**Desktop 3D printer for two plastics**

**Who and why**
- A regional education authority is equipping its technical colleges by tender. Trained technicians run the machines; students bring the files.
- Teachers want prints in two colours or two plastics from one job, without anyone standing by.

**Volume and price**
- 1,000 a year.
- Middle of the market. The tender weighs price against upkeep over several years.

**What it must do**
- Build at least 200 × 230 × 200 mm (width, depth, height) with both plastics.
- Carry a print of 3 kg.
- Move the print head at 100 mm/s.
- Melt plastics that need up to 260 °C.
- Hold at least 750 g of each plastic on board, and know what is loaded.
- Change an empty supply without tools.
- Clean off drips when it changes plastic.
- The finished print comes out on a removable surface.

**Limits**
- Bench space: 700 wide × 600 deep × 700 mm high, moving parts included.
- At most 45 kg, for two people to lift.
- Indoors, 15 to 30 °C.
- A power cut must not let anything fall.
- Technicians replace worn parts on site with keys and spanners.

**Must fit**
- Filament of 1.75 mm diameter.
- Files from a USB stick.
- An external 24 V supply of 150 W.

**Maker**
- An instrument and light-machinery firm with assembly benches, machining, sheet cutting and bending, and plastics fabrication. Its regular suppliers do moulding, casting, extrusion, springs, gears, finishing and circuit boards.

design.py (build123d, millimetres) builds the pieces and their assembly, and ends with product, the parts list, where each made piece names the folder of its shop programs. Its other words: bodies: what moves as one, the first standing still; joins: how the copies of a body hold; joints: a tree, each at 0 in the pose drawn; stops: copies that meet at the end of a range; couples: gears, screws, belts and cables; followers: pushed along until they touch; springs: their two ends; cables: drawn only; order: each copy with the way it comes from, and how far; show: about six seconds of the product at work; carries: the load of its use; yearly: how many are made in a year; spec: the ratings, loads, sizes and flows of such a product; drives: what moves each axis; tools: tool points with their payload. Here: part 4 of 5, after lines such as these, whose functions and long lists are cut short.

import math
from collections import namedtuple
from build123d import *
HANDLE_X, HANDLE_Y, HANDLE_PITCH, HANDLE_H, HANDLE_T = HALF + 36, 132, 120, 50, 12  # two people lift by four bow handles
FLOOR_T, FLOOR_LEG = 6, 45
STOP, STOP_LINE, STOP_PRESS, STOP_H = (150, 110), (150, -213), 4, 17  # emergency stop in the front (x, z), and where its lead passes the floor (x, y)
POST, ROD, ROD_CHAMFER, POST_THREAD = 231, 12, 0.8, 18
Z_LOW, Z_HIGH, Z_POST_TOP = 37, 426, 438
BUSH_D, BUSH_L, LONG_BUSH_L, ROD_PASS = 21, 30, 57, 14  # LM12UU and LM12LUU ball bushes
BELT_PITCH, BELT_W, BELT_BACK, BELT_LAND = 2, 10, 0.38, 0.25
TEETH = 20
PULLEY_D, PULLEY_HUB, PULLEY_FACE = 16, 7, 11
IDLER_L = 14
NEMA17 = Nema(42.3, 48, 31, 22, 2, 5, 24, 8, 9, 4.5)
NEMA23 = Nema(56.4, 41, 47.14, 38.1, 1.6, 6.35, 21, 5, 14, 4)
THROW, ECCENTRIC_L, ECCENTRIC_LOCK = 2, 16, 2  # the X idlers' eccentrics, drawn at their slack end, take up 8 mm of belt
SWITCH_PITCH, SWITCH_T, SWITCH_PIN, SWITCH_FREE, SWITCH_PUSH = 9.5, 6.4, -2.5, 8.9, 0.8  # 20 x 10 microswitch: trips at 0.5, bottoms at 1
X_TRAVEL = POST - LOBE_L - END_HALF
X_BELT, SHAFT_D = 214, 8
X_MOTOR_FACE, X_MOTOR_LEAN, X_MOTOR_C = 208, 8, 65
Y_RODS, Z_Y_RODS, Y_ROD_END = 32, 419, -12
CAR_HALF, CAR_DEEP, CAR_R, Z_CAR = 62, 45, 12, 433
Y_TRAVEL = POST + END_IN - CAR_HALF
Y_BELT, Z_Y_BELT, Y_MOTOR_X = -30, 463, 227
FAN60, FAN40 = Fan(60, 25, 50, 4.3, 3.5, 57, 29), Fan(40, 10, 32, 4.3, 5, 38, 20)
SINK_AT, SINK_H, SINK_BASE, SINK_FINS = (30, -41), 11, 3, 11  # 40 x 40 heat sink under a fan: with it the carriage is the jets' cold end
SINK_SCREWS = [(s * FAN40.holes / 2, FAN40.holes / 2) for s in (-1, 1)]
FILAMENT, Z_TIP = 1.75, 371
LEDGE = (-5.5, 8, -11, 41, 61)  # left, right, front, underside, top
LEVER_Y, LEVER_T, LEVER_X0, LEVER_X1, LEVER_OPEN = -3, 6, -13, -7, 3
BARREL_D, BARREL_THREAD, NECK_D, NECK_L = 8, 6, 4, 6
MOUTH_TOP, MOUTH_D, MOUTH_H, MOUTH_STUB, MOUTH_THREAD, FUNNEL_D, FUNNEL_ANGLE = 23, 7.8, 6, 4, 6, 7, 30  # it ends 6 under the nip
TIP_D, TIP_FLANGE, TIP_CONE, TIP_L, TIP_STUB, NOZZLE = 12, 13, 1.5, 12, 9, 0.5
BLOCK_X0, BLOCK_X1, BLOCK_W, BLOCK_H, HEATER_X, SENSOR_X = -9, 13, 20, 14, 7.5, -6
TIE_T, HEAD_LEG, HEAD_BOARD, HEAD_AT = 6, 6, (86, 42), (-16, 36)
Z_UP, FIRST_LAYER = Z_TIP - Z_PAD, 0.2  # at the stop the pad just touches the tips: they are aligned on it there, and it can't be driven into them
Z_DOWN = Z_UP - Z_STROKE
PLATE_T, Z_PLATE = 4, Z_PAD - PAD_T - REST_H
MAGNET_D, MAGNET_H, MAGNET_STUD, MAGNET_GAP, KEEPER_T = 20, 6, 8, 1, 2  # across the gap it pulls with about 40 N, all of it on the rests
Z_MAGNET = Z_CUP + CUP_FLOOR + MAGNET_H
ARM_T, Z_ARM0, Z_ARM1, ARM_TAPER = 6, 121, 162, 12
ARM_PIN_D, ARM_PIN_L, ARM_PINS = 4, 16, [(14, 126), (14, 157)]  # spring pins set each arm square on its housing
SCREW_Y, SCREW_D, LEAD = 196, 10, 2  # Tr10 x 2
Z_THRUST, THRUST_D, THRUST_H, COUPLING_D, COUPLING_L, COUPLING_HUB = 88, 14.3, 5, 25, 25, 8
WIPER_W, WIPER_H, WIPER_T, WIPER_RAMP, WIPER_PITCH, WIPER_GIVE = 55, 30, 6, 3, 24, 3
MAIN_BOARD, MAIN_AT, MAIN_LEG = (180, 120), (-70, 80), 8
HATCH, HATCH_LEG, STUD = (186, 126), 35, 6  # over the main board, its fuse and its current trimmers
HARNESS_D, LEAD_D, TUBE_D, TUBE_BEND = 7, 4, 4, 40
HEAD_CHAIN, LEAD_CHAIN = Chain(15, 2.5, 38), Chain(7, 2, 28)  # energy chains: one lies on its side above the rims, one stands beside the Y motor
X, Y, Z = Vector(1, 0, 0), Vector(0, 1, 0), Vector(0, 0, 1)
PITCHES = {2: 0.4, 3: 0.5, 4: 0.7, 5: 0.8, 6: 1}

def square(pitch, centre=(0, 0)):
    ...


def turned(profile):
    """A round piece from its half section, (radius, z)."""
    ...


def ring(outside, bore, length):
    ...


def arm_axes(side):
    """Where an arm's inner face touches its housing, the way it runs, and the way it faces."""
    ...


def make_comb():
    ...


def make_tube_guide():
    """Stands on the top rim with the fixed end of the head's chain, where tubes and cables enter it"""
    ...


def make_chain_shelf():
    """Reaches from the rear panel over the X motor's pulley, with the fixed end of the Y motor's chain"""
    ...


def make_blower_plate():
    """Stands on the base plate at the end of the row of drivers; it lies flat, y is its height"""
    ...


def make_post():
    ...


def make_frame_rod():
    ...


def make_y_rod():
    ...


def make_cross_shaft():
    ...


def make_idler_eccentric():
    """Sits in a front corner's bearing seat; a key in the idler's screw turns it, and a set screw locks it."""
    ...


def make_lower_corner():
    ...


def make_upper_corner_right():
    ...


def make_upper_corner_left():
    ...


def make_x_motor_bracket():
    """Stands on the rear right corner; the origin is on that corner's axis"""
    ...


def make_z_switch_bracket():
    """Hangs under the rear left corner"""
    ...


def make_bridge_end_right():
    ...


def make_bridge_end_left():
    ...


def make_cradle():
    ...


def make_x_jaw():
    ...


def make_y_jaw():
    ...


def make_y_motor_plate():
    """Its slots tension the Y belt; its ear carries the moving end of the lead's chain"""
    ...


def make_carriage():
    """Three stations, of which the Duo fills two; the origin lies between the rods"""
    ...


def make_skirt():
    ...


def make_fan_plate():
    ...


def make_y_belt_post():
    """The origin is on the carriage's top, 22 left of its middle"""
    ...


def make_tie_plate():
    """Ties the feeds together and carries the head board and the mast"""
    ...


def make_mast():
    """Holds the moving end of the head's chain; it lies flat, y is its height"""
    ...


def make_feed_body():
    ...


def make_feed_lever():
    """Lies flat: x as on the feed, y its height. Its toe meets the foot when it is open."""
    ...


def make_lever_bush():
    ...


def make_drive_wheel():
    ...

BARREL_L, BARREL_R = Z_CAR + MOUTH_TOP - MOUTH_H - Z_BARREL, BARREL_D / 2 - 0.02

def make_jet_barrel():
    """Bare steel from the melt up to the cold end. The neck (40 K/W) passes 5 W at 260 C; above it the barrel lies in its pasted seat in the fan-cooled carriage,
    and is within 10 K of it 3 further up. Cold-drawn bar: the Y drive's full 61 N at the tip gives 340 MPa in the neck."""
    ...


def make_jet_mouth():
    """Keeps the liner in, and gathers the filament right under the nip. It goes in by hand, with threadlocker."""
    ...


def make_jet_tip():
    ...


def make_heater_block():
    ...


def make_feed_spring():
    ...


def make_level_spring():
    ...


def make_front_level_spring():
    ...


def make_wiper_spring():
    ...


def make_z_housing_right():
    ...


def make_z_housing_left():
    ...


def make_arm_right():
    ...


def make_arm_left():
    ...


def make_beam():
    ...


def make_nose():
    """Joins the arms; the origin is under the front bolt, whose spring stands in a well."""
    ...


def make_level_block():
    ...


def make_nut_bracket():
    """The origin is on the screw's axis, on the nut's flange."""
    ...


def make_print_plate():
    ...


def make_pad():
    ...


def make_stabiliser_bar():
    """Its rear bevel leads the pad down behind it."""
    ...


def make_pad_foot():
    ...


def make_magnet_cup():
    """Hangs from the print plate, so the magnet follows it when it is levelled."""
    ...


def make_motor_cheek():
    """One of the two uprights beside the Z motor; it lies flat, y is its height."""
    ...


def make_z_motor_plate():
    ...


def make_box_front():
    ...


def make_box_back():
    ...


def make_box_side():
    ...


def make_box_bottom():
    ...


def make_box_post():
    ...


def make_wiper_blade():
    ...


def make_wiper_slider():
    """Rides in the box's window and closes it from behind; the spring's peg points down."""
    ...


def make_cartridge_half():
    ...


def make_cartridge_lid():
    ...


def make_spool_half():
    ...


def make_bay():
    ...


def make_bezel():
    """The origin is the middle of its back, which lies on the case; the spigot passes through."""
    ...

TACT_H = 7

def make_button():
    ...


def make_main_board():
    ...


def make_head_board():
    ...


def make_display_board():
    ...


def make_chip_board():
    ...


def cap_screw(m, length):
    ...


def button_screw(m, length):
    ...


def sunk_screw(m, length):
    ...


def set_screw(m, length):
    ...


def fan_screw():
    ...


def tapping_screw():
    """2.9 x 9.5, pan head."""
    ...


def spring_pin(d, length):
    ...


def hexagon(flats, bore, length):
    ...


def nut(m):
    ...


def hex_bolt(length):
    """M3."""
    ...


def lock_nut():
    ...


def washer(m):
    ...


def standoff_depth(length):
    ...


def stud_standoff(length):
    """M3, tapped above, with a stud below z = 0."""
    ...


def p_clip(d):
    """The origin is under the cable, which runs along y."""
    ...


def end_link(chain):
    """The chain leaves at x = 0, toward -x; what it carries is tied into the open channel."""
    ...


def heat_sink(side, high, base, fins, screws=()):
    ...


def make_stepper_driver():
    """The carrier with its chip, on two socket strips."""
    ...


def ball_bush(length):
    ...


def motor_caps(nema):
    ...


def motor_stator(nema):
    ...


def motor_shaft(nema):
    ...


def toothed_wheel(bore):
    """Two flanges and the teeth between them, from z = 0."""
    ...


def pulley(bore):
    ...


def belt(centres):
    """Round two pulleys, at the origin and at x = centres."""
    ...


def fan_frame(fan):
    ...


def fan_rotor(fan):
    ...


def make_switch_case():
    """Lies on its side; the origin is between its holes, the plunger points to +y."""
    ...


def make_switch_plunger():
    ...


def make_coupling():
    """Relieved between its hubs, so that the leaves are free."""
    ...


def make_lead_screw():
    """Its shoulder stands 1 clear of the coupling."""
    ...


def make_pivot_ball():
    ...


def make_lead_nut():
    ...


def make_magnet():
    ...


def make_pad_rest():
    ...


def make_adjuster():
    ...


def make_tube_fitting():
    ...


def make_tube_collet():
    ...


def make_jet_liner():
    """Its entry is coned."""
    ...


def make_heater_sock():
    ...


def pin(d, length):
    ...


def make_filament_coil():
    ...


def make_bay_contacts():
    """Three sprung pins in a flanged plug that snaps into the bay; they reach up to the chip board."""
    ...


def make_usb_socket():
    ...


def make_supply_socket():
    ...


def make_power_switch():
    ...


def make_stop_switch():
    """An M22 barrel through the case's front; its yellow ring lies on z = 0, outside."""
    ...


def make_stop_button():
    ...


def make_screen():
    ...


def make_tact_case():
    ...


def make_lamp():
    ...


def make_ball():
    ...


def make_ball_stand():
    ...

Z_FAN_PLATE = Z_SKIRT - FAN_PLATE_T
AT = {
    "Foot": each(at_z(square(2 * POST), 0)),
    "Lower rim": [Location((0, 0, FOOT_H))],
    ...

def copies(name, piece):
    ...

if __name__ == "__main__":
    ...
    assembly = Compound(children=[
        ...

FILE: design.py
        *copies("Hatch standoff", stud_standoff(HATCH_LEG)),  # Hatch standoff
        *copies("Hatch screw", button_screw(3, 10)),  # Hatch screw
        *copies("Lead clip", p_clip(LEAD_D)),  # Lead clip
        *copies("Clip washer", washer(3)),  # Clip washer
        *copies("Clip nut", nut(3)),  # Clip nut
        *copies("Comb", make_comb()),  # Comb
        *copies("Comb screw", button_screw(3, 12)),  # Comb screw
        *copies("Tube guide", make_tube_guide()),  # Tube guide
        *copies("Guide screw", button_screw(4, 12)),  # Guide screw
        *copies("Chain shelf", make_chain_shelf()),  # Chain shelf
        *copies("Shelf screw", button_screw(3, 12)),  # Shelf screw
        *copies("Head chain link", end_link(HEAD_CHAIN)),  # Head chain link
        *copies("Lead chain link", end_link(LEAD_CHAIN)),  # Lead chain link
        *copies("Link screw", sunk_screw(3, 8)),  # Link screw
        *copies("Post", make_post()),  # Post
        *copies("Frame rod", make_frame_rod()),  # Frame rod
        *copies("Lower corner", make_lower_corner()),  # Lower corner
        *copies("Upper corner right", make_upper_corner_right()),  # Upper corner right
        *copies("Upper corner left", make_upper_corner_left()),  # Upper corner left
        *copies("Rod set screw", set_screw(5, 6)),  # Rod set screw
        *copies("Post set screw", set_screw(5, 8)),  # Post set screw
        *copies("Cross shaft", make_cross_shaft()),  # Cross shaft
        *copies("Shaft bearing inner", ring(10.6, 8, 5)),  # Shaft bearing inner
        *copies("Shaft bearing outer", ring(16, 11, 5)),  # Shaft bearing outer
        *copies("Shaft shim", ring(10.4, 8.1, 1.5)),  # Shaft shim
        *copies("Shaft pulley", pulley(SHAFT_D)),  # Shaft pulley
        *copies("X pulley", pulley(NEMA23.shaft)),  # X pulley
        *copies("Y pulley", pulley(NEMA17.shaft)),  # Y pulley
        *copies("Pulley set screw", set_screw(3, 4)),  # Pulley set screw
        *copies("Idler wheel", toothed_wheel(8.1)),  # Idler wheel
        *copies("Idler hub", ring(8, 5, IDLER_L)),  # Idler hub
        *copies("Idler eccentric", make_idler_eccentric()),  # Idler eccentric
        *copies("Idler shim", ring(8, 5.1, 1)),  # Idler shim
        *copies("Idler screw", cap_screw(5, 25)),  # Idler screw
        *copies("Eccentric set screw", set_screw(5, 16)),  # Eccentric set screw
        *copies("Long set screw", set_screw(5, 20)),  # Long set screw
        *copies("Bush set screw", set_screw(3, 3)),  # Bush set screw
        *copies("X belt", belt(2 * POST - THROW)),  # X belt
        *copies("X motor belt", belt(X_MOTOR_C)),  # X motor belt
        *copies("Y belt", belt(POST + Y_MOTOR_X)),  # Y belt
        *copies("X motor bracket", make_x_motor_bracket()),  # X motor bracket
        *copies("X bracket screw", button_screw(4, 10)),  # X bracket screw
        *copies("X motor screw", cap_screw(4, 12)),  # X motor screw
        *copies("X motor nut", nut(4)),  # X motor nut
        *copies("Large motor caps", motor_caps(NEMA23)),  # Large motor caps
        *copies("Large motor stator", motor_stator(NEMA23)),  # Large motor stator
        *copies("Large motor shaft", motor_shaft(NEMA23)),  # Large motor shaft
        *copies("Small motor caps", motor_caps(NEMA17)),  # Small motor caps
        *copies("Small motor stator", motor_stator(NEMA17)),  # Small motor stator
        *copies("Small motor shaft", motor_shaft(NEMA17)),  # Small motor shaft
        *copies("Switch case", make_switch_case()),  # Switch case
        *copies("Switch plunger", make_switch_plunger()),  # Switch plunger
        *copies("Switch washer", washer(2)),  # Switch washer
        *copies("Switch screw", cap_screw(2, 10)),  # Switch screw
        *copies("Z switch bracket", make_z_switch_bracket()),  # Z switch bracket
        *copies("Z bracket screw", button_screw(3, 6)),  # Z bracket screw
        *copies("Striker", hex_bolt(10)),  # Striker
        *copies("Z striker", hex_bolt(20)),  # Z striker
        *copies("Striker nut", nut(3)),  # Striker nut
        *copies("Z stop screw", cap_screw(4, 55)),  # Z stop screw
        *copies("Z stop nut", nut(4)),  # Z stop nut
        *copies("Bridge end right", make_bridge_end_right()),  # Bridge end right
        *copies("Bridge end left", make_bridge_end_left()),  # Bridge end left
        *copies("Ball bush", ball_bush(BUSH_L)),  # Ball bush
        *copies("Y rod", make_y_rod()),  # Y rod
        *copies("Y rod set screw", set_screw(5, 12)),  # Y rod set screw
        *copies("Cradle", make_cradle()),  # Cradle
        *copies("Cradle screw", button_screw(4, 8)),  # Cradle screw
        *copies("X jaw", make_x_jaw()),  # X jaw
        *copies("X jaw screw", button_screw(4, 12)),  # X jaw screw
        *copies("Y motor plate", make_y_motor_plate()),  # Y motor plate
        *copies("Y plate screw", button_screw(4, 16)),  # Y plate screw
        *copies("Y motor screw", cap_screw(3, 8)),  # Y motor screw
        *copies("Carriage", make_carriage()),  # Carriage
        *copies("Skirt", make_skirt()),  # Skirt
        *copies("Fan plate", make_fan_plate()),  # Fan plate
        *copies("Skirt screw", button_screw(3, 10)),  # Skirt screw
        *copies("Front fan frame", fan_frame(FAN60)),  # Front fan frame
        *copies("Front fan rotor", fan_rotor(FAN60)),  # Front fan rotor
        *copies("Rear fan frame", fan_frame(FAN40)),  # Rear fan frame
        *copies("Rear fan rotor", fan_rotor(FAN40)),  # Rear fan rotor
        *copies("Fan screw", fan_screw()),  # Fan screw
        *copies("Heat sink", heat_sink(FAN40.side, SINK_H, SINK_BASE, SINK_FINS, SINK_SCREWS)),  # Heat sink
        *copies("Cooling fan frame", fan_frame(FAN40)),  # Cooling fan frame
        *copies("Cooling fan rotor", fan_rotor(FAN40)),  # Cooling fan rotor
        *copies("Sink screw", button_screw(3, 25)),  # Sink screw
        *copies("Blower plate", make_blower_plate()),  # Blower plate
        *copies("Blower screw", button_screw(3, 16)),  # Blower screw
        *copies("Y belt post", make_y_belt_post()),  # Y belt post
        *copies("Y post screw", button_screw(4, 8)),  # Y post screw
        *copies("Y jaw", make_y_jaw()),  # Y jaw
        *copies("Y jaw screw", button_screw(3, 8)),  # Y jaw screw
        *copies("Feed body", make_feed_body()),  # Feed body
        *copies("Feed screw", cap_screw(3, 16)),  # Feed screw
        *copies("Feed motor screw", sunk_screw(3, 10)),  # Feed motor screw
        *copies("Drive wheel", make_drive_wheel()),  # Drive wheel
        *copies("Wheel set screw", set_screw(3, 3)),  # Wheel set screw
        *copies("Feed lever", make_feed_lever()),  # Feed lever
        *copies("Lever bush", make_lever_bush()),  # Lever bush
        *copies("Pivot screw", cap_screw(3, 25)),  # Pivot screw
        *copies("Feed washer", washer(3)),  # Feed washer
        *copies("Tension screw", hex_bolt(30)),  # Tension screw
        *copies("Feed spring", make_feed_spring()),  # Feed spring
        *copies("Roller inner", ring(5.2, 3, 4)),  # Roller inner
        *copies("Roller outer", ring(10, 5.6, 4)),  # Roller outer
        *copies("Roller shim", ring(5, 3.1, 1)),  # Roller shim
        *copies("Roller screw", button_screw(3, 10)),  # Roller screw
        *copies("Tube fitting", make_tube_fitting()),  # Tube fitting
        *copies("Jet clamp screw", set_screw(4, 16)),  # Jet clamp screw
        *copies("Jet barrel", make_jet_barrel()),  # Jet barrel
        *copies("Jet mouth", make_jet_mouth()),  # Jet mouth
        *copies("Jet liner", make_jet_liner()),  # Jet liner
        *copies("Filament", pin(FILAMENT, Z_CAR + LEDGE[4] + 15 - Z_TIP - 2)),  # Filament
        *copies("Jet tip", make_jet_tip()),  # Jet tip
        *copies("Heater block", make_heater_block()),  # Heater block
        *copies("Heater sock", make_heater_sock()),  # Heater sock
        *copies("Heater", pin(6, BLOCK_W)),  # Heater
        *copies("Thermistor", pin(3, 15)),  # Thermistor
        *copies("Heater set screw", set_screw(3, 3)),  # Heater set screw
        *copies("Tie plate", make_tie_plate()),  # Tie plate
        *copies("Tie screw", button_screw(3, 12)),  # Tie screw
        *copies("Mast", make_mast()),  # Mast
        *copies("Mast screw", button_screw(3, 12)),  # Mast screw
        *copies("Head standoff", stud_standoff(HEAD_LEG)),  # Head standoff
        *copies("Head board", make_head_board()),  # Head board
        *copies("Main standoff", stud_standoff(MAIN_LEG)),  # Main standoff
        *copies("Main board", make_main_board()),  # Main board
        *copies("Stepper driver", make_stepper_driver()),  # Stepper driver
        *copies("Driver heat sink", heat_sink(9, 12, 2, 4)),  # Driver heat sink
        *copies("Board screw", cap_screw(3, 5)),  # Board screw
        *copies("Z housing right", make_z_housing_right()),  # Z housing right
        *copies("Z housing left", make_z_housing_left()),  # Z housing left
        *copies("Long ball bush", ball_bush(LONG_BUSH_L)),  # Long ball bush
        *copies("Arm right", make_arm_right()),  # Arm right
        *copies("Arm left", make_arm_left()),  # Arm left
        *copies("Beam", make_beam()),  # Beam
        *copies("Bed screw", button_screw(5, 16)),  # Bed screw
        *copies("Arm pin", spring_pin(ARM_PIN_D, ARM_PIN_L)),  # Arm pin
        *copies("Nose", make_nose()),  # Nose
        *copies("Level block", make_level_block()),  # Level block
        *copies("Nut bracket", make_nut_bracket()),  # Nut bracket
        *copies("Lead nut", make_lead_nut()),  # Lead nut
        *copies("Nut screw", button_screw(4, 10)),  # Nut screw
        *copies("Lead screw", make_lead_screw()),  # Lead screw
        *copies("Pivot ball", make_pivot_ball()),  # Pivot ball
        *copies("Coupling", make_coupling()),  # Coupling
        *copies("Coupling set screw", set_screw(4, 8)),  # Coupling set screw
        *copies("Thrust seat", ring(THRUST_D, NEMA23.shaft + 0.2, THRUST_H - 1.5)),  # Thrust seat
        *copies("Thrust ring", ring(THRUST_D - 0.2, NEMA23.shaft, 1.5)),  # Thrust ring
        *copies("Z motor plate", make_z_motor_plate()),  # Z motor plate
        *copies("Z motor screw", cap_screw(4, 12)),  # Z motor screw
        *copies("Motor cheek", make_motor_cheek()),  # Motor cheek
        *copies("Cheek screw", button_screw(4, 12)),  # Cheek screw
        *copies("Magnet cup", make_magnet_cup()),  # Magnet cup
        *copies("Magnet", make_magnet()),  # Magnet
        *copies("Magnet nut", nut(4)),  # Magnet nut
        *copies("Cup screw", button_screw(3, 6)),  # Cup screw
        *copies("Print plate", make_print_plate()),  # Print plate
        *copies("Level spring", make_level_spring()),  # Level spring
        *copies("Front level spring", make_front_level_spring()),  # Front level spring
        *copies("Rear level bolt", sunk_screw(5, 40)),  # Rear level bolt
        *copies("Front level bolt", sunk_screw(5, 50)),  # Front level bolt
        *copies("Level nut", lock_nut()),  # Level nut
        *copies("Pad rest", make_pad_rest()),  # Pad rest
        *copies("Pad", make_pad()),  # Pad
        *copies("Pad foot", make_pad_foot()),  # Pad foot
        *copies("Keeper", pin(MAGNET_D, KEEPER_T)),  # Keeper
        *copies("Stabiliser bar", make_stabiliser_bar()),  # Stabiliser bar
        *copies("Bar screw", sunk_screw(4, 16)),  # Bar screw
        *copies("Bar nut", nut(4)),  # Bar nut
        *copies("Box front", make_box_front()),  # Box front
        *copies("Box back", make_box_back()),  # Box back
        *copies("Box side", make_box_side()),  # Box side
        *copies("Box bottom", make_box_bottom()),  # Box bottom
        *copies("Box post", make_box_post()),  # Box post
        *copies("Box post screw", button_screw(4, 12)),  # Box post screw
        *copies("Wiper adjuster", make_adjuster()),  # Wiper adjuster
        *copies("Adjuster insert", turned([(2.5, -6), (3, -6), (3, 0), (2.5, 0)])),  # Adjuster insert
        *copies("Wiper blade", make_wiper_blade()),  # Wiper blade
        *copies("Wiper slider", make_wiper_slider()),  # Wiper slider
        *copies("Wiper screw", sunk_screw(3, 12)),  # Wiper screw
        *copies("Wiper spring", make_wiper_spring()),  # Wiper spring
        *copies("Bay", make_bay()),  # Bay
        *copies("Bay contacts", make_bay_contacts()),  # Bay contacts
        *copies("Tube collet", make_tube_collet()),  # Tube collet
        *copies("Cartridge half", make_cartridge_half()),  # Cartridge half
        *copies("Cartridge lid", make_cartridge_lid()),  # Cartridge lid
        *copies("Cartridge screw", tapping_screw()),  # Cartridge screw
        *copies("Spool half", make_spool_half()),  # Spool half
        *copies("Filament coil", make_filament_coil()),  # Filament coil
        *copies("Chip board", make_chip_board()),  # Chip board
        *copies("Bezel", make_bezel()),  # Bezel
        *copies("Display board", make_display_board()),  # Display board
        *copies("Screen", make_screen()),  # Screen
        *copies("Tact case", make_tact_case()),  # Tact case
        *copies("Tact plunger", pin(3.5, TACT_H - 1.75)),  # Tact plunger
        *copies("Button", make_button()),  # Button
        *copies("Lamp", make_lamp()),  # Lamp
        *copies("USB socket", make_usb_socket()),  # USB socket
        *copies("USB screw", cap_screw(3, 12)),  # USB screw
        *copies("Supply socket", make_supply_socket()),  # Supply socket
        *copies("Power switch", make_power_switch()),  # Power switch
        *copies("Power button", pin(8.5, 5.5)),  # Power button
        *copies("Panel nut", hexagon(14, 12, 2.5)),  # Panel nut
        *copies("Stop switch", make_stop_switch()),  # Stop switch
        *copies("Stop button", make_stop_button()),  # Stop button
        *copies("Stop nut", hexagon(27, 22, 3)),  # Stop nut
        *copies("Sample ball", make_ball()),  # Sample ball
        *copies("Sample stand", make_ball_stand()),  # Sample stand
    ])

# ---------------------------------------------------------------- The product

ALU, ACETAL = "aluminium 6061-T6", "acetal (POM)"
ANODISED, POLISHED, MIRROR, BRIGHT = "anodised aluminium", "polished aluminium", "polished stainless steel", "zinc steel"
FROSTED, WHITE, CHAIN_GREY = "#dcdddf frosted plastic", "white plastic", "light grey plastic"


def made(folder, material, finish, **more):
    return {"folder": folder, "material": material, "finish": finish, **more}


def bought(name, **more):
    return {"bought": name, **more}


def thread(d, start, end, male=False):
    return {"male": male, "d": d, "pitch": PITCHES.get(d, 1), "from": list(start), "to": list(end)}

def stud_threads(length):
    return [thread(3, (0, 0, 0), (0, 0, -STUD), True), thread(3, (0, 0, length), (0, 0, length - standoff_depth(length)))]


PIECES = {
    "Foot": bought("self-adhesive rubber foot 40 x 6", material="rubber", finish="black rubber", grams=8),
    "Lower rim": made("lower_rim", ALU, ANODISED),
    "Base plate": made("base_plate", ALU, ANODISED),
    "Lower disc": made("lower_disc", ALU, POLISHED),
    "Disc": made("disc", ALU, POLISHED),
    "Corner bolt": bought("ISO10642 M6x35", finish=BRIGHT),
    "Top rim": made("top_rim", ALU, ANODISED),
    "Cap": made("cap", ALU, POLISHED),
    "Cap washer": bought("ISO7089 M5"),
    "Cap screw": bought("ISO7380 M5x16", finish=BRIGHT),
    "Deck": made("deck", "acrylic", FROSTED),
    "Case": made("case", "acrylic", FROSTED),
    "Rear panel": made("rear_panel", "acrylic", FROSTED),
    "Panel sleeve": made("panel_sleeve", ALU, "aluminium"),
    "Panel screw": bought("ISO7380 M4x16", finish=BRIGHT),
    "Floor": made("floor", "acrylic", "#e4e2e8 plastic"),
    "Floor standoff": bought("hexagon standoff M4 x 45, tapped both ends", material="brass", finish="nickel", grams=11, threads=[thread(4, (0, 0, 0), (0, 0, 12)), thread(4, (0, 0, FLOOR_LEG), (0, 0, FLOOR_LEG - 12))]),
    "Base screw": bought("ISO10642 M4x12", finish=BRIGHT),
    "Bow handle": bought("aluminium bow handle, 12 thick, 50 high, 120 between holes, M5", material="aluminium", finish=ANODISED, grams=75,
                         threads=[thread(5, (0, s * HANDLE_PITCH / 2, 0), (0, s * HANDLE_PITCH / 2, 10)) for s in (-1, 1)]),
    "Handle screw": bought("ISO7380 M5x12", finish=BRIGHT),
    "Floor screw": bought("ISO7380 M4x16", finish=BRIGHT),
    "Hatch": made("hatch", "acrylic", "#e4e2e8 plastic"),
    "Hatch standoff": bought("male-female hexagon standoff M3 x 35 + 6, 5.5 across flats, brass", material="brass", finish="nickel", grams=7.8, threads=stud_threads(HATCH_LEG)),
    "Hatch screw": bought("ISO7380 M3x10", finish=BRIGHT),
    "Lead clip": bought("nylon P-clip 4 mm, 10 wide, M4, black", material="pa6", finish="black plastic", grams=0.55),
    "Clip washer": bought("ISO7089 M3"),
    "Clip nut": bought("ISO4032 M3"),
    "Comb": made("comb", ACETAL, WHITE),
    "Comb screw": bought("ISO7380 M3x12", finish=BRIGHT),
    "Tube guide": made("tube_guide", ACETAL, WHITE),
    "Guide screw": bought("ISO7380 M4x12", finish=BRIGHT),
    "Chain shelf": made("chain_shelf", ALU, ANODISED),
    "Shelf screw": bought("ISO7380 M3x12", finish=BRIGHT),
    "Head chain link": bought("end link of an energy chain, 15 x 15 inside, R 38, 26 links of 20", material="pa6, glass-filled", finish=CHAIN_GREY, grams=4),
    "Lead chain link": bought("end link of an energy chain, 7 x 7 inside, R 28, 43 links of 10", material="pa6, glass-filled", finish=CHAIN_GREY, grams=1.7),
    "Link screw": bought("ISO10642 M3x8", finish=BRIGHT),
    "Post": made("post", "hardened shaft steel", "ground steel"),
    "Frame rod": made("frame_rod", "hardened shaft steel", "ground steel"),
    "Lower corner": made("lower_corner", ALU, ANODISED),
    "Upper corner right": made("upper_corner_right", ALU, ANODISED),
    "Upper corner left": made("upper_corner_left", ALU, ANODISED),
    "Rod set screw": bought("ISO4026 M5x6"),
    "Post set screw": bought("ISO4026 M5x8"),
    "Cross shaft": made("cross_shaft", "stainless steel 303", "ground steel"),
    "Shaft bearing inner": bought("BEARING 688"),
    "Shaft bearing outer": bought("BEARING 688"),
    "Shaft shim": bought("shim ring 8 x 10.4 x 1.5", material="steel", finish="steel", grams=0.4),
    "Shaft pulley": bought("timing pulley GT2, 20 teeth, 10 mm belt, bore 8", material="aluminium 6061", finish="aluminium", grams=5.5, threads=[thread(3, (0, SHAFT_D / 2, PULLEY_HUB / 2), (0, PULLEY_D / 2, PULLEY_HUB / 2))]),
    "X pulley": bought("timing pulley GT2, 20 teeth, 10 mm belt, bore 6.35", material="aluminium 6061", finish="aluminium", grams=6.5, threads=[thread(3, (0, NEMA23.shaft / 2, PULLEY_HUB / 2), (0, PULLEY_D / 2, PULLEY_HUB / 2))]),
    "Y pulley": bought("timing pulley GT2, 20 teeth, 10 mm belt, bore 5", material="aluminium 6061", finish="aluminium", grams=7, threads=[thread(3, (0, NEMA17.shaft / 2, PULLEY_HUB / 2), (0, PULLEY_D / 2, PULLEY_HUB / 2))]),
    "Pulley set screw": bought("ISO4026 M3x4"),
    "Idler wheel": bought("idler pulley GT2, 20 teeth, 10 mm belt, with ball bearings, bore 5", material="aluminium", finish="aluminium", grams=3),
    "Idler hub": bought("idler pulley GT2, 20 teeth, 10 mm belt, with ball bearings, bore 5", material="steel", finish="steel", grams=3.3),
    "Idler eccentric": made("idler_eccentric", "stainless steel 303", "stainless steel"),
    "Idler shim": bought("shim ring 5 x 8 x 1", material="steel", finish="steel", grams=0.2),
    "Idler screw": bought("ISO4762 M5x25"),
    "Eccentric set screw": bought("ISO4026 M5x16"),
    "Long set screw": bought("ISO4026 M5x20"),
    "Bush set screw": bought("ISO4026 M3x3"),
    "X belt": bought("timing belt round-tooth 2 mm, 10 wide, cut to 960", material="rubber", finish="black rubber", grams=12, flexible=True),
    "X motor belt": bought("timing belt round-tooth 2 mm, 10 wide, endless, 170 long", material="rubber", finish="black rubber", grams=2, flexible=True),
    "Y belt": bought("timing belt round-tooth 2 mm, 10 wide, cut to 956", material="rubber", finish="black rubber", grams=12, flexible=True),
    "X motor bracket": made("x_motor_bracket", "steel DC01", "zinc steel"),
    "X bracket screw": bought("ISO7380 M4x10", finish=BRIGHT),
    "X motor screw": bought("ISO4762 M4x12"),
    "X motor nut": bought("ISO4032 M4"),
    "Large motor caps": bought("NEMA stepper motor 23, 56 x 41, D shaft 6.35, 0.55 N m, 2 A", material="die-cast aluminium", finish="aluminium", grams=106),
    "Large motor stator": bought("NEMA stepper motor 23, 56 x 41, D shaft 6.35, 0.55 N m, 2 A", material="laminated steel", finish="black paint", grams=338),
    "Large motor shaft": bought("NEMA stepper motor 23, 56 x 41, D shaft 6.35, 0.55 N m, 2 A", material="stainless steel 303", finish="ground steel", grams=5.9),
    "Small motor caps": bought("NEMA stepper motor 17, 42 x 48, D shaft 5, 0.55 N m, 2 A", material="die-cast aluminium", finish="aluminium", grams=53, threads=[thread(3, (x, y, 0), (x, y, -4.5)) for x, y in square(NEMA17.holes)]),
    "Small motor stator": bought("NEMA stepper motor 17, 42 x 48, D shaft 5, 0.55 N m, 2 A", material="laminated steel", finish="black paint", grams=313),
    "Small motor shaft": bought("NEMA stepper motor 17, 42 x 48, D shaft 5, 0.55 N m, 2 A", material="stainless steel 303", finish="ground steel", grams=4.1),
    "Switch case": bought("subminiature microswitch 20 x 10 x 6.4, 5 A, with leads", material="pbt", finish="black plastic", grams=1.6),
    "Switch plunger": bought("subminiature microswitch 20 x 10 x 6.4, 5 A, with leads", material="pbt", finish="red plastic", grams=0.02),
    "Switch washer": bought("ISO7089 M2"),
    "Switch screw": bought("ISO4762 M2x10"),
    "Z switch bracket": made("z_switch_bracket", "steel DC01", "zinc steel"),
    "Z bracket screw": bought("ISO7380 M3x6", finish=BRIGHT),
    "Striker": bought("ISO4017 M3x10"),
    "Z striker": bought("ISO4017 M3x20"),
    "Striker nut": bought("ISO4032 M3"),
    "Z stop screw": bought("ISO4762 M4x55", finish=BRIGHT),
    "Z stop nut": bought("ISO4032 M4"),
    "Bridge end right": made("bridge_end_right", ALU, ANODISED),
    "Bridge end left": made("bridge_end_left", ALU, ANODISED),
    "Ball bush": bought("linear ball bush 12 x 21 x 30, standard, 410 N", material="bearing steel", finish="ground steel", grams=32),
    "Y rod": made("y_rod", "hardened shaft steel", "ground steel"),
    "Y rod set screw": bought("ISO4026 M5x12"),
    "Cradle": made("cradle", "stainless steel 304", MIRROR),
    "Cradle screw": bought("ISO7380 M4x8", finish=BRIGHT),
    "X jaw": made("x_jaw", ALU, ANODISED),
    "X jaw screw": bought("ISO7380 M4x12", finish=BRIGHT),
    "Y motor plate": made("y_motor_plate", ALU, ANODISED),
    "Y plate screw": bought("ISO7380 M4x16", finish=BRIGHT),
    "Y motor screw": bought("ISO4762 M3x8"),
    "Carriage": made("carriage", ALU, ANODISED),
    "Skirt": made("skirt", "stainless steel 304", MIRROR),
    "Fan plate": made("fan_plate", "aluminium 5052-H32", "black anodised aluminium"),
    "Skirt screw": bought("ISO7380 M3x10", finish=BRIGHT),
    "Front fan frame": bought("axial fan with brushless motor, 60 x 60 x 25, 24 V 2 W, 38 m3/h", material="pbt, glass-filled", finish="black plastic", grams=28),
    "Front fan rotor": bought("axial fan with brushless motor, 60 x 60 x 25, 24 V 2 W, 38 m3/h", material="pbt, glass-filled", finish="black plastic", grams=28),
    "Rear fan frame": bought("axial fan with brushless motor, 40 x 40 x 10, 24 V 1.2 W, 11 m3/h", material="pbt, glass-filled", finish="black plastic", grams=8),
    "Rear fan rotor": bought("axial fan with brushless motor, 40 x 40 x 10, 24 V 1.2 W, 11 m3/h", material="pbt, glass-filled", finish="black plastic", grams=6),
    "Fan screw": bought("self-tapping fan screw 5 x 7, countersunk", material="steel", finish="black steel", grams=1.1, threads=[{"male": True, "d": 5, "pitch": -1.6, "from": [0, 0, -1], "to": [0, 0, -7]}]),
    "Heat sink": bought("extruded heat sink 40 x 40 x 11, two holes 32 apart, 2 K/W under a fan", material="aluminium 6063", finish="aluminium", grams=25),
    "Cooling fan frame": bought("axial fan with brushless motor, 40 x 40 x 10, 24 V 1.2 W, 11 m3/h", material="pbt, glass-filled", finish="black plastic", grams=8),
    "Cooling fan rotor": bought("axial fan with brushless motor, 40 x 40 x 10, 24 V 1.2 W, 11 m3/h", material="pbt, glass-filled", finish="black plastic", grams=6),
    "Sink screw": bought("ISO7380 M3x25", finish=BRIGHT),
    "Blower plate": made("blower_plate", ALU, "aluminium"),
    "Blower screw": bought("ISO7380 M3x16", finish=BRIGHT),
    "Y belt post": made("y_belt_post", "steel DC01", "zinc steel"),
    "Y post screw": bought("ISO7380 M4x8", finish=BRIGHT),
    "Y jaw": made("y_jaw", ALU, ANODISED),
    "Y jaw screw": bought("ISO7380 M3x8", finish=BRIGHT),
    "Feed body": made("feed_body", ALU, ANODISED),
    "Feed screw": bought("ISO4762 M3x16"),
    "Feed motor screw": bought("ISO10642 M3x10", finish=BRIGHT),
    "Drive wheel": made("drive_wheel", "case-hardening steel 16MnCr5", "blackened steel"),
    "Wheel set screw": bought("ISO4026 M3x3"),
    "Feed lever": made("feed_lever", ALU, ANODISED),
    "Lever bush": made("lever_bush", "brass C360", "brass"),
    "Pivot screw": bought("ISO4762 M3x25"),
    "Feed washer": bought("ISO7089 M3"),
    "Tension screw": bought("ISO4017 M3x30"),
    "Feed spring": made("feed_spring", "stainless steel 304", "stainless steel"),
    "Roller inner": bought("BEARING 623"),
    "Roller outer": bought("BEARING 623"),
    "Roller shim": bought("shim ring 3 x 5 x 1", material="steel", finish="steel", grams=0.1),
    "Roller screw": bought("ISO7380 M3x10", finish=BRIGHT),
    "Tube fitting": bought("push-in fitting M5, 4 mm tube, bored through", material="brass", finish="nickel", grams=5, threads=[thread(5, (0, 0, 0), (0, 0, -4), True)]),
    "Jet clamp screw": bought("ISO4026 M4x16"),
    "Jet barrel": made("jet_barrel", "stainless steel 303", "stainless steel",
                       threads=[thread(6, (0, 0, 0), (0, 0, BARREL_THREAD), True), thread(5, (0, 0, BARREL_L), (0, 0, BARREL_L - MOUTH_THREAD))]),
    "Jet mouth": made("jet_mouth", "brass C360", "brass", threads=[thread(5, (0, 0, -1.2), (0, 0, -MOUTH_STUB), True)]),
    "Jet liner": bought("PTFE tube 4 x 2, cut to length and coned", material="PTFE", finish="white plastic", grams=0.8),
    "Filament": bought("PLA filament 1.75", material="PLA", finish="orange plastic", grams=0.4, prop=True),
    "Jet tip": made("jet_tip", "brass C360", "nickel", threads=[thread(6, (0, 0, TIP_L + 1.5), (0, 0, TIP_L + TIP_STUB), True)]),
    "Heater block": made("heater_block", ALU, "aluminium", threads=[thread(6, (0, 0, 0), (0, 0, BLOCK_H))]),
    "Heater sock": bought("silicone insulating sock for a 22 x 20 heater block, 300 C", material="silicone", finish="white rubber", grams=1.8),
    "Heater": bought("cartridge heater 6 x 20, 24 V 40 W", material="stainless steel", finish="stainless steel", grams=3),
    "Thermistor": bought("NTC thermistor cartridge 3 x 15, 100 k, 300 C", material="copper", finish="nickel", grams=0.6),
    "Heater set screw": bought("ISO4026 M3x3"),
    "Tie plate": made("tie_plate", ALU, ANODISED),
    "Tie screw": bought("ISO7380 M3x12", finish=BRIGHT),
    "Mast": made("mast", ALU, ANODISED),
    "Mast screw": bought("ISO7380 M3x12", finish=BRIGHT),
    "Head standoff": bought("male-female hexagon standoff M3 x 6 + 6, 5.5 across flats, brass", material="brass", finish="nickel", grams=1.4, threads=stud_threads(HEAD_LEG)),
    "Head board": made("head_board", "FR4", "green plastic"),
    "Main standoff": bought("male-female hexagon standoff M3 x 8 + 6, 5.5 across flats, brass", material="brass", finish="nickel", grams=1.8, threads=stud_threads(MAIN_LEG)),
    "Main board": made("main_board", "FR4", "green plastic"),
    "Stepper driver": bought("stepper driver module DRV8825, 2.2 A with heat sink and fan, on socket strips", material="FR4", finish="black plastic", grams=3.5),
    "Driver heat sink": bought("self-adhesive heat sink 9 x 9 x 12", material="aluminium 6063", finish="aluminium", grams=1.4),
    "Board screw": bought("ISO4762 M3x5"),
    "Z housing right": made("z_housing_right", ALU, ANODISED),
    "Z housing left": made("z_housing_left", ALU, ANODISED),
    "Long ball bush": bought("linear ball bush 12 x 21 x 57, long, 657 N", material="bearing steel", finish="ground steel", grams=80),
    "Arm right": made("arm_right", ALU, ANODISED),
    "Arm left": made("arm_left", ALU, ANODISED),
    "Beam": made("beam", ALU, ANODISED),
    "Bed screw": bought("ISO7380 M5x16", finish=BRIGHT),
    "Arm pin": bought("slotted spring pin ISO 8752 4 x 16, heavy duty, 11.24 kN", material="spring steel", finish="oiled spring steel", grams=0.93),
    "Nose": made("nose", ALU, ANODISED),
    "Level block": made("level_block", ALU, ANODISED),
    "Nut bracket": made("nut_bracket", ALU, ANODISED),
    "Lead nut": bought("lead screw Tr10 x 2 with flanged acetal nut", material="acetal", finish="black plastic", grams=8),
    "Nut screw": bought("ISO7380 M4x10", finish=BRIGHT),
    "Lead screw": bought("lead screw Tr10 x 2 with flanged acetal nut", material="steel", finish="blackened steel", grams=125),
    "Pivot ball": bought("BALL 6"),
    "Coupling": bought("slotted flexible coupling 25 x 25, bores 6.35 and 8", material="aluminium", finish="black anodised aluminium", grams=26, threads=[thread(4, (0, 4, z), (0, COUPLING_D / 2, z)) for z in (4, COUPLING_L - 4)]),
    "Coupling set screw": bought("ISO4026 M4x8"),
    "Thrust seat": bought("thrust ball bearing 6.35 x 14.3 x 5", material="bearing steel", finish="ground steel", grams=2.5),
    "Thrust ring": bought("thrust ball bearing 6.35 x 14.3 x 5", material="bearing steel", finish="ground steel", grams=1.4),
    "Z motor plate": made("z_motor_plate", ALU, ANODISED),
    "Z motor screw": bought("ISO4762 M4x12"),
    "Motor cheek": made("motor_cheek", ALU, ANODISED),
    "Cheek screw": bought("ISO7380 M4x12", finish=BRIGHT),
    "Magnet cup": made("magnet_cup", ALU, POLISHED),
    "Magnet": bought("neodymium pot magnet 20 x 6 with M4 x 8 stud, 140 N in contact", material="steel", finish="zinc steel", grams=15, threads=[thread(4, (0, 0, 0), (0, 0, -MAGNET_STUD), True)]),
    "Magnet nut": bought("ISO4032 M4"),
    "Cup screw": bought("ISO7380 M3x6", finish=BRIGHT),
    "Print plate": made("print_plate", ALU, "#ececec paint"),
    "Level spring": made("level_spring", "stainless steel 304", "stainless steel"),
    "Front level spring": made("front_level_spring", "stainless steel 304", "stainless steel"),
    "Rear level bolt": bought("ISO10642 M5x40", finish=BRIGHT),
    "Front level bolt": bought("ISO10642 M5x50", finish=BRIGHT),
    "Level nut": bought("ISO7040 M5"),
    "Pad rest": bought("push-in rubber bumper 11 x 1 with stem, hole 4.5", material="rubber", finish="black rubber", grams=0.3),
    "Pad": made("pad", "acrylic", WHITE),
    "Pad foot": made("pad_foot", ALU, "aluminium"),
    "Keeper": bought("steel counter disc for magnets, 20 x 2", material="steel", finish="zinc steel", grams=4.9),
    "Stabiliser bar": made("stabiliser_bar", ALU, "#ececec paint"),
    "Bar screw": bought("ISO10642 M4x16", finish=BRIGHT),
    "Bar nut": bought("ISO4032 M4"),
    "Box front": made("box_front", "acrylic", FROSTED),
    "Box back": made("box_back", "acrylic", FROSTED),
    "Box side": made("box_side", "acrylic", FROSTED),
    "Box bottom": made("box_bottom", "acrylic", FROSTED),
    "Box post": made("box_post", "stainless steel 303", "stainless steel"),
    "Box post screw": bought("ISO7380 M4x12", finish=BRIGHT),
    "Wiper adjuster": bought("thumb screw M5 x 28 with orange knurled knob and nylon locking patch", material="steel and polyamide", finish="#f0481e plastic", grams=6.5, threads=[thread(5, (0, 0, -8), (0, 0, -36), True)]),
    "Adjuster insert": bought("INSERT M5x6"),
    "Wiper blade": made("wiper_blade", "PTFE", WHITE),
    "Wiper slider": made("wiper_slider", ACETAL, WHITE),
    "Wiper screw": bought("ISO10642 M3x12", finish=BRIGHT),
    "Wiper spring": made("wiper_spring", "stainless steel 304", "stainless steel"),
    "Bay": made("bay", "ABS", WHITE),
    "Bay contacts": bought("spring-pin contact plug, 3 poles, snap-in for a 10 hole", material="pbt", finish="black plastic", grams=1.2),
    "Tube collet": bought("press-in collet for 4 mm tube, 8 x 5.5", material="brass", finish="brass", grams=1.2),
    "Cartridge half": made("cartridge_half", "ABS", WHITE),
    "Cartridge lid": made("cartridge_lid", "ABS", WHITE),
    "Cartridge screw": bought("TAPPING 2.9x9.5"),
    "Spool half": made("spool_half", "ABS", "light grey plastic"),
    "Filament coil": bought("PLA filament 1.75, coil of 900 g", material="PLA", finish="orange plastic", grams=900, prop=True),
    "Chip board": made("chip_board", "FR4", "green plastic"),
    "Bezel": made("bezel", ALU, "#dedede paint"),
    "Display board": made("display_board", "FR4", "green plastic"),
    "Screen": bought("2.6 inch TFT module with touch panel, SPI, 3.3 V 0.3 W", material="glass", finish="#fbfbfb plastic", grams=28),
    "Tact case": bought("tactile switch 6 x 6 x 7, 1.6 N", material="pbt", finish="black plastic", grams=0.2),
    "Tact plunger": bought("tactile switch 6 x 6 x 7, 1.6 N", material="pbt", finish="black plastic", grams=0.05),
    "Button": made("button", ALU, ANODISED),
    "Lamp": bought("white LED, 3 mm, on a spacer, 20 mA", material="epoxy", finish="white plastic", grams=0.15),
    "USB socket": bought("panel-mount USB type A socket on a moulded lead", material="pvc", finish="black plastic", grams=14),
    "USB screw": bought("ISO4762 M3x12"),
    "Supply socket": bought("DC barrel socket, panel 5.5 x 2.5, M12, 24 V 8 A", material="brass", finish="nickel", grams=9, threads=[thread(12, (0, 0, 0), (0, 0, -13), True)]),
    "Power switch": bought("latching push switch M12, 24 V 8 A", material="brass", finish="nickel", grams=9, threads=[thread(12, (0, 0, 0), (0, 0, -13), True)]),
    "Power button": bought("latching push switch M12, 24 V 8 A", material="pbt", finish="black plastic", grams=0.5),
    "Panel nut": bought("panel nut M12 x 1", material="brass", finish="nickel", grams=1.2, threads=[thread(12, (0, 0, 0), (0, 0, 2.5))]),
    "Stop switch": bought("emergency stop M22, red mushroom 40 on a yellow ring, latching, turn to release, two break contacts", material="pbt", finish="#f2c500 plastic", grams=28,
                          threads=[thread(22, (0, 0, 0), (0, 0, -16), True)]),
    "Stop button": bought("emergency stop M22, red mushroom 40 on a yellow ring, latching, turn to release, two break contacts", material="pbt", finish="red plastic", grams=12),
    "Stop nut": bought("panel nut M22 x 1", material="pbt", finish="black plastic", grams=1.5, threads=[thread(22, (0, 0, 0), (0, 0, 3))]),
    "Sample ball": bought("sample print: hollow ball", material="PLA", finish="#f08a0a plastic", grams=300, prop=True),
    "Sample stand": bought("sample print: stand", material="PLA", finish="black plastic", grams=35, prop=True),
}


def c(name, *numbers):
    """The names of a piece's copies: those numbered, or all."""
    return [f"{name}-{k}" for k in numbers or range(1, len(AT[name]) + 1)]


def every(*names):
    return [copy for name in names for copy in c(name)]


def place(copy):
    name, _, number = copy.rpartition("-")
    return AT[name][int(number) - 1]


def spot(copy, x=0, y=0, z=0):
    return list((place(copy) * Pos(x, y, z)).position)


def way(copy, direction=Z):
    return [round(v, 6) for v in Vector(spot(copy, *direction)) - place(copy).position]


def hinge(name, parent, copy, **more):
    return {"name": name, "type": "hinge", "on": parent, "moves": name, "at": spot(copy), "axis": way(copy), **more}


def slide(name, parent, point, axis, reach, moves=None, **more):
    return {"name": name, "type": "slide", "on": parent, "moves": moves or name, "at": list(point), "axis": list(axis), "range": list(reach), **more}


def put(names, direction=Z, travel=60):
    return [{"put": [names] if isinstance(names, str) else names, "from": [round(v, 6) for v in direction], "travel": travel}]


def fit(names, travel=30, sign=1):
    """Screws, nuts and washers, each along its own axis."""
    ways = {}
    for copy in names:
        ways.setdefault(tuple(sign * v + 0 for v in way(copy)), []).append(copy)
    return [step for direction, same in ways.items() for step in put(same, direction, travel)]


def group(name, first, steps):
    return [{"group": name, "steps": [{"put": [first] if isinstance(first, str) else first}, *steps]}]


def motor(size, k):
    return [f"{size} motor {part}-{k}" for part in ("caps", "stator", "shaft")]


def switch(k):
    return put([f"Switch case-{k}", f"Switch plunger-{k}"], way(f"Switch case-{k}"), 15) + fit(c("Switch washer", 2 * k - 1, 2 * k), 5) + fit(c("Switch screw", 2 * k - 1, 2 * k), 12)


FEED_PARTS = ("Feed body", "Lever bush", "Pivot screw", "Feed washer", "Tension screw", "Feed spring", "Feed screw", "Feed motor screw", "Tube fitting", "Jet clamp screw", "Filament")
JET_PARTS = ("Jet barrel", "Jet mouth", "Jet liner", "Jet tip", "Heater block", "Heater sock", "Heater", "Thermistor")
BODIES = {
    "frame": [],
    "bridge": every("Bridge end right", "Bridge end left", "Y rod", "Y rod set screw", "Cradle", "Cradle screw", "X jaw", "X jaw screw", "Y motor plate", "Y plate screw", "Y motor screw",
                    "Y belt", "Long set screw", "Striker") + c("Ball bush", 1, 2, 3, 4) + motor("Small", 1)[:2]
    + ["Idler hub-3", "Idler screw-3", "Lead chain link-2"] + c("Link screw", 7, 8),
    "carriage": every("Carriage", "Skirt", "Fan plate", "Skirt screw", "Front fan frame", "Rear fan frame", "Fan screw", "Y belt post", "Y post screw", "Y jaw", "Y jaw screw", "Tie plate", "Tie screw",
                      "Head standoff", "Head board", "Mast", "Mast screw", "Heat sink", "Sink screw", *FEED_PARTS) + c("Ball bush", 5, 6, 7, 8) + motor("Small", 2)[:2] + motor("Small", 3)[:2] + c("Board screw", 3, 4, 5, 6)
    + ["Switch case-2", "Cooling fan frame-1", "Head chain link-2"] + c("Link screw", 3, 4) + c("Switch washer", 3, 4) + c("Switch screw", 3, 4) + c("Bush set screw", 1, 2, 3, 4),
    "bed": every("Z housing right", "Z housing left", "Long ball bush", "Arm right", "Arm left", "Beam", "Bed screw", "Nose", "Level block", "Nut bracket", "Lead nut", "Nut screw", "Magnet cup", "Magnet",
                 "Magnet nut", "Cup screw", "Print plate", "Level spring", "Front level spring", "Rear level bolt", "Front level bolt", "Level nut", "Pad rest", "Stabiliser bar", "Bar screw")
    + every("Bar nut", "Arm pin", "Z striker", "Striker nut") + c("Bush set screw", 5, 6),
    "pad": every("Pad", "Pad foot", "Keeper"),
    **{f"jet {k}": [f"{name}-{k}" for name in JET_PARTS] + c("Heater set screw", 2 * k - 1, 2 * k) for k in (1, 2)},
    **{f"cartridge {k}": [f"Cartridge half-{k}", f"Cartridge lid-{k}", f"Chip board-{k}"] + c("Cartridge screw", 3 * k - 2, 3 * k - 1, 3 * k) for k in (1, 2)},
    "cross shaft": every("Cross shaft", "Shaft bearing inner", "Shaft shim", "Shaft pulley") + c("Pulley set screw", 1, 2, 3),
    "X rotor": ["Large motor shaft-1", "X pulley-1", "Pulley set screw-4"],
    "Y rotor": ["Small motor shaft-1", "Y pulley-1", "Pulley set screw-5"],
    "Z rotor": ["Large motor shaft-2"] + every("Coupling", "Coupling set screw", "Lead screw", "Pivot ball", "Thrust ring"),
    "right idler": ["Idler wheel-1"], "left idler": ["Idler wheel-2"], "Y idler": ["Idler wheel-3"],
    **{f"feed {k}": [f"Small motor shaft-{k + 1}", f"Drive wheel-{k}", f"Wheel set screw-{k}"] for k in (1, 2)},
    **{f"lever {k}": [f"{name}-{k}" for name in ("Feed lever", "Roller inner", "Roller shim", "Roller screw")] for k in (1, 2)},
    **{f"roller {k}": [f"Roller outer-{k}"] for k in (1, 2)},
    **{f"spool {k}": c("Spool half", 2 * k - 1, 2 * k) + [f"Filament coil-{k}"] for k in (1, 2)},
    "left fan": ["Front fan rotor-1"], "right fan": ["Front fan rotor-2"], "rear fan": ["Rear fan rotor-1"], "sink fan": ["Cooling fan rotor-1"], "board fan": ["Cooling fan rotor-2"],
    **{f"{axis} switch": [f"Switch plunger-{k}"] for k, axis in enumerate("XYZ", 1)},
    "wiper": every("Wiper blade", "Wiper slider", "Wiper screw"),
    "button": ["Button-1", "Tact plunger-1"],
    "power": ["Power button-1"],
    "stop": ["Stop button-1"],
    "sample": ["Sample ball-1", "Sample stand-1"],
}
FAN_BODIES = {"left fan": "Front fan {}-1", "right fan": "Front fan {}-2", "rear fan": "Rear fan {}-1", "sink fan": "Cooling fan {}-1", "board fan": "Cooling fan {}-2"}
JOINTS = [
    slide("X", "frame", (POST, 0, Z_HIGH), Y, (-X_TRAVEL, X_TRAVEL), "bridge"),
    slide("Y", "bridge", (0, -Y_RODS, Z_Y_RODS), X, (-Y_TRAVEL, Y_TRAVEL), "carriage"),
    slide("Z", "frame", (POST, POST, Z_ARM0), Z, (Z_DOWN, Z_UP), "bed"),
    hinge("cross shaft", "frame", "Shaft pulley-1"),
    hinge("X rotor", "frame", "X pulley-1", axis=list(X)),
    hinge("Y rotor", "bridge", "Y pulley-1", axis=list(Z)),
    hinge("Z rotor", "frame", "Coupling-1"),
    hinge("right idler", "frame", "Idler wheel-1", axis=list(X)),
    hinge("left idler", "frame", "Idler wheel-2", axis=list(X)),
    hinge("Y idler", "bridge", "Idler wheel-3"),
    *[hinge(f"feed {k}", "carriage", f"Drive wheel-{k}") for k in (1, 2)],
    *[hinge(f"lever {k}", "carriage", f"Lever bush-{k}", range=[0, LEVER_OPEN]) for k in (1, 2)],  # it closes 1 more as the teeth bite, and 2 when empty
    *[slide(f"jet {k}", "carriage", spot(f"Jet tip-{k}"), -Z, (0, Z_CAR + MOUTH_TOP - Z_FAN_PLATE), comes_out=True, after={"sample": 360}, holds_by=[f"Jet clamp screw-{k}", f"Jet barrel-{k}"])
      for k in (1, 2)],  # it is clamped within 1 of this place, up or down; to come out, its leads are unplugged at the head board
    *[slide(f"cartridge {k}", "frame", spot(f"Chip board-{k}"), Z, (0, 30), lifts_off=True) for k in (1, 2)],  # as far as its bay guides it; lifted 80, it leaves by the side window
    slide("pad", "bed", spot("Keeper-1"), Z, (0, Z_PLATE - Z_MAGNET), comes_out=True, lifts_off=True, after={"sample": 360}),  # the magnet holds it down with 40 N
    *[hinge(f"roller {k}", f"lever {k}", f"Roller outer-{k}") for k in (1, 2)],
    *[hinge(f"spool {k}", f"cartridge {k}", f"Filament coil-{k}") for k in (1, 2)],
    *[hinge(name, "frame" if name == "board fan" else "carriage", fan.format("rotor")) for name, fan in FAN_BODIES.items()],
    *[slide(f"{axis} switch", parent, spot(f"Switch plunger-{k}", SWITCH_PIN, SWITCH_FREE, SWITCH_T / 2), way(f"Switch plunger-{k}", -Y), (0, 1))
      for k, (axis, parent) in enumerate(zip("XYZ", ("frame", "carriage", "frame")), 1)],
    slide("wiper", "frame", spot("Wiper blade-1"), -Z, (0, WIPER_GIVE)),
    slide("button", "frame", spot("Button-1"), Y, (0, 0.25)),  # the button lies loose between bezel and plunger
    slide("power", "frame", spot("Power button-1"), -Y, (0, 2), holds_by=["Power switch-1", "Power button-1"]),
    slide("stop", "frame", spot("Stop button-1"), Y, (0, STOP_PRESS), holds_by=["Stop switch-1", "Stop button-1"]),
    slide("sample", "pad", spot("Sample stand-1"), -Y, (0, 360), loose=True),
]
# The three levelling bolts (2 up or down), the strikers and stop screws, the wiper box (2 up or down on its adjuster, or off its keyholes) and the belt tensioners are drawn set,
# without joints
TURNS = 360 / (TEETH * BELT_PITCH)  # degrees of a pulley for each millimetre of belt
COUPLES = [
    {"follows": "cross shaft", "drive": "X", "ratio": TURNS, "between": ["Shaft pulley-1", "X jaw-1"], "belt": "X belt-1"},
    {"follows": "X rotor", "drive": "cross shaft", "ratio": 1, "between": ["X pulley-1", "Shaft pulley-3"], "belt": "X motor belt-1"},
    {"follows": "right idler", "drive": "cross shaft", "ratio": 1, "between": ["Idler wheel-1", "Shaft pulley-1"], "belt": "X belt-1"},
    {"follows": "left idler", "drive": "cross shaft", "ratio": 1, "between": ["Idler wheel-2", "Shaft pulley-2"], "belt": "X belt-2"},
    {"follows": "Y rotor", "drive": "Y", "ratio": TURNS, "between": ["Y pulley-1", "Y jaw-1"], "belt": "Y belt-1"},
    {"follows": "Y idler", "drive": "Y rotor", "ratio": 1, "between": ["Idler wheel-3", "Y pulley-1"], "belt": "Y belt-1"},
    {"follows": "Z rotor", "drive": "Z", "ratio": -360 / LEAD, "between": ["Lead screw-1", "Lead nut-1"], "unit": True},
]
# Set screws (but not the heater blocks'), and all screws and plain nuts on motors and moving parts, go in with medium threadlocker.
JOINS = [
    *[[f"Foot-{k}", "Lower rim-1", "glue"] for k in (1, 2, 3, 4)],
    ["Deck-1", "Case-1", "glue"],
    ["Shaft bearing outer-1", "Upper corner right-1", "press"], ["Shaft bearing outer-2", "Upper corner left-1", "press"],  # a light fit, held endwise by shoulder and pulley
    *[[f"Shaft bearing inner-{k}", "Cross shaft-1", "press"] for k in (1, 2)],  # a push fit on the h6 shaft, held endwise by shim and pulley
    ["Adjuster insert-1", "Floor-1", "press"],  # knurled and set hot
    ["Thrust seat-1", "Z motor plate-1", "rests"],
    *[[rest, "Print plate-1", "snap"] for rest in c("Pad rest")],
    ["Pad foot-1", "Pad-1", "glue"], ["Keeper-1", "Pad foot-1", "glue"],
    *[[pin, piece, "press"] for side, pins in (("right", (1, 2)), ("left", (3, 4))) for pin in c("Arm pin", *pins) for piece in (f"Arm {side}-1", f"Z housing {side}-1")],
    *[join for driver, sink in zip(c("Stepper driver"), c("Driver heat sink")) for join in ([driver, "Main board-1", "solder"], [sink, driver, "glue"])],
    *[[wall, piece, "glue"] for wall in ("Box front-1", "Box back-1") for piece in every("Box side", "Box bottom")],
    ["Box bottom-1", "Wiper adjuster-1", "rests"],
    *[join for k in (1, 2) for join in (
        [f"Spool half-{2 * k - 1}", f"Spool half-{2 * k}", "weld"], [f"Tube collet-{k}", f"Bay-{k}", "press"],  # the empty spool is welded on a hot plate, against stops
        [f"Filament coil-{k}", f"Spool half-{2 * k}", "linked"], [f"Chip board-{k}", f"Cartridge half-{k}", "glue"], [f"Bay contacts-{k}", f"Bay-{k}", "snap"],
        [f"Heater sock-{k}", f"Heater block-{k}", "press"])],  # the sock is stretched over the block
    *[[piece, "Display board-1", "solder"] for piece in ("Screen-1", "Tact case-1", "Lamp-1")],
    ["Sample ball-1", "Sample stand-1", "rests"],
]


def feed_steps(k):
    two, three = (2 * k - 1, 2 * k), (3 * k - 2, 3 * k - 1, 3 * k)
    return (group(f"lever {k}", f"Feed lever-{k}", fit(c("Roller shim", k), 10) + put([f"Roller inner-{k}", f"Roller outer-{k}"], Y, 10) + fit(c("Roller screw", k), 15))
            + group(f"feed {k}", f"Feed body-{k}", put(motor("Small", k + 1), Y, 30) + fit(c("Feed motor screw", *three)) + fit(c("Drive wheel", k)) + fit(c("Wheel set screw", k), 8)
                    + fit(c("Lever bush", k)) + put(f"@lever {k}", -Y, 30) + fit(c("Feed washer", two[0])) + fit(c("Pivot screw", k)) + fit(c("Feed spring", k)) + fit(c("Feed washer", two[1]))
                    + fit(c("Tension screw", k), 35) + fit(c("Tube fitting", k)))
            + put(f"@feed {k}") + jet_steps(k) + fit(c("Feed screw", *two), 20))  # the barrel lines the feed up with its seat in the carriage


def jet_steps(k):
    return (group(f"jet {k}", f"Heater block-{k}", put(f"Heater-{k}", Y, 25) + put(f"Thermistor-{k}", Y, 25) + fit(c("Heater set screw", 2 * k - 1, 2 * k), 10) + put(f"Jet barrel-{k}", Z, 10)
                  + put(f"Jet tip-{k}", -Z, 12) + put(f"Jet liner-{k}", Z, 45) + put(f"Jet mouth-{k}", Z, 10) + put(f"Heater sock-{k}", -Z, 30))
            + put(f"@jet {k}", -Z, 90) + fit(c("Jet clamp screw", k), 20))


def link_steps(link, *screws):
    return put(link, way(link), 10) + fit(c("Link screw", *screws), 25)


def z_stop_steps(k):
    return fit(c("Z stop nut", k), 10) + fit(c("Z stop screw", k), 60)


def cartridge_steps(k):
    a, b = 2 * k - 1, 2 * k
    return (group(f"spool {k}", f"Spool half-{a}", put(f"Filament coil-{k}", -X, 35) + put(f"Spool half-{b}", -X, 35))  # the filament is wound on after the halves are welded
            + group(f"cartridge {k}", f"Cartridge half-{k}", put(f"Chip board-{k}", -X, 20) + put(f"@spool {k}", -X, 70) + put(f"Cartridge lid-{k}", -X, 40)
                    + fit(c("Cartridge screw", 3 * k - 2, 3 * k - 1, 3 * k), 40))
            + put(f"@cartridge {k}", Z, 330))


ORDER = [
    {"put": ["Lower rim-1"]}, *fit(c("Lower disc", 1, 2, 3, 4)),
    *group("Z drive", "Z motor plate-1", put(motor("Large", 2), -Z, 30) + fit(c("Z motor screw"), 45) + put(["Thrust seat-1", "Thrust ring-1"]) + put("Coupling-1") + fit(c("Coupling set screw", 1), 12)
           + put("Pivot ball-1", Z, 20) + put("Motor cheek-1", X, 10) + put("Motor cheek-2", -X, 10) + fit(c("Cheek screw"))),
    *group("blower", "Blower plate-1", put(["Cooling fan frame-2", "Cooling fan rotor-2"], X, 10) + fit(c("Blower screw"), 20)),
    *group("controller", "Main board-1", put(c("Stepper driver"), Z, 10) + put(c("Driver heat sink"), Z, 10)),
    *group("base", "Base plate-1", put(c("Floor standoff")) + put("@Z drive") + put("@blower") + fit(c("Base screw")) + put("USB socket-1", -Z) + fit(c("USB screw")) + fit(c("Main standoff"))
           + put("@controller") + fit(c("Board screw", 1, 2)) + fit(c("Hatch standoff")) + fit(c("Bow handle")) + fit(c("Handle screw"))),
    *put("@base"), *fit(c("Lower disc", 5, 6, 7, 8)),
    *group("lower front", "Frame rod-2", put("Lower corner-3", -X, 30) + put("Lower corner-4", X, 30)),
    *group("lower ring", "Frame rod-1", put("Lower corner-1", X, 30) + put("Lower corner-2", -X, 30) + put(c("Frame rod", 3, 4), -Y, 30) + put("@lower front", -Y, 30) + fit(c("Rod set screw", *range(1, 9)), 10)),
    *put("@lower ring", Z, 120), *put(c("Post"), Z, 30), *fit(c("Corner bolt"), 40), *fit(c("Post set screw", 1, 2, 3, 4), 15), *put(c("Foot"), -Z, 10),
    *[step for k in (1, 2) for step in group(f"bay {k}", f"Bay-{k}", put(f"Tube collet-{k}", -Z, 10) + put(f"Bay contacts-{k}"))],
    *put("Floor-1", Z, 400), *put("@bay 1"), *put("@bay 2"), *fit(c("Floor screw")), *put("Adjuster insert-1", Z, 10), *put("Wiper adjuster-1", Z, 20),
    *put("Hatch-1", Z, 20), *fit(c("Hatch screw")),
    *cartridge_steps(1), *cartridge_steps(2),
    *group("bed", "Beam-1", put(["Z housing right-1", "Z housing left-1", "Nut bracket-1"], -Y, 20) + fit(c("Bed screw", *range(13, 19))) + put(c("Long ball bush"), -Z, 65) + fit(c("Bush set screw", 5, 6), 8)
           + put("Arm right-1", arm_axes(1)[2], 20) + put("Arm left-1", arm_axes(-1)[2], 20) + fit(c("Arm pin"), 20) + put(["Nose-1"] + c("Level block"), Z, 40) + fit(c("Bed screw", *range(1, 13)))
           + fit(c("Striker nut"), 10) + fit(c("Z striker")) + put(["Lead nut-1", "Lead screw-1"], -Z, 220) + fit(c("Nut screw")) + put(every("Level spring", "Front level spring"))
           + group("plate", "Print plate-1", put("Magnet cup-1", -Z, 10) + fit(c("Cup screw"), 10) + put("Magnet-1") + fit(c("Magnet nut"))) + put("@plate")
           + fit(every("Rear level bolt", "Front level bolt"), 55) + fit(c("Level nut")) + put(c("Pad rest"), Z, 15)),
    *put("@bed", Z, 360), *fit(c("Coupling set screw", 2), 12),
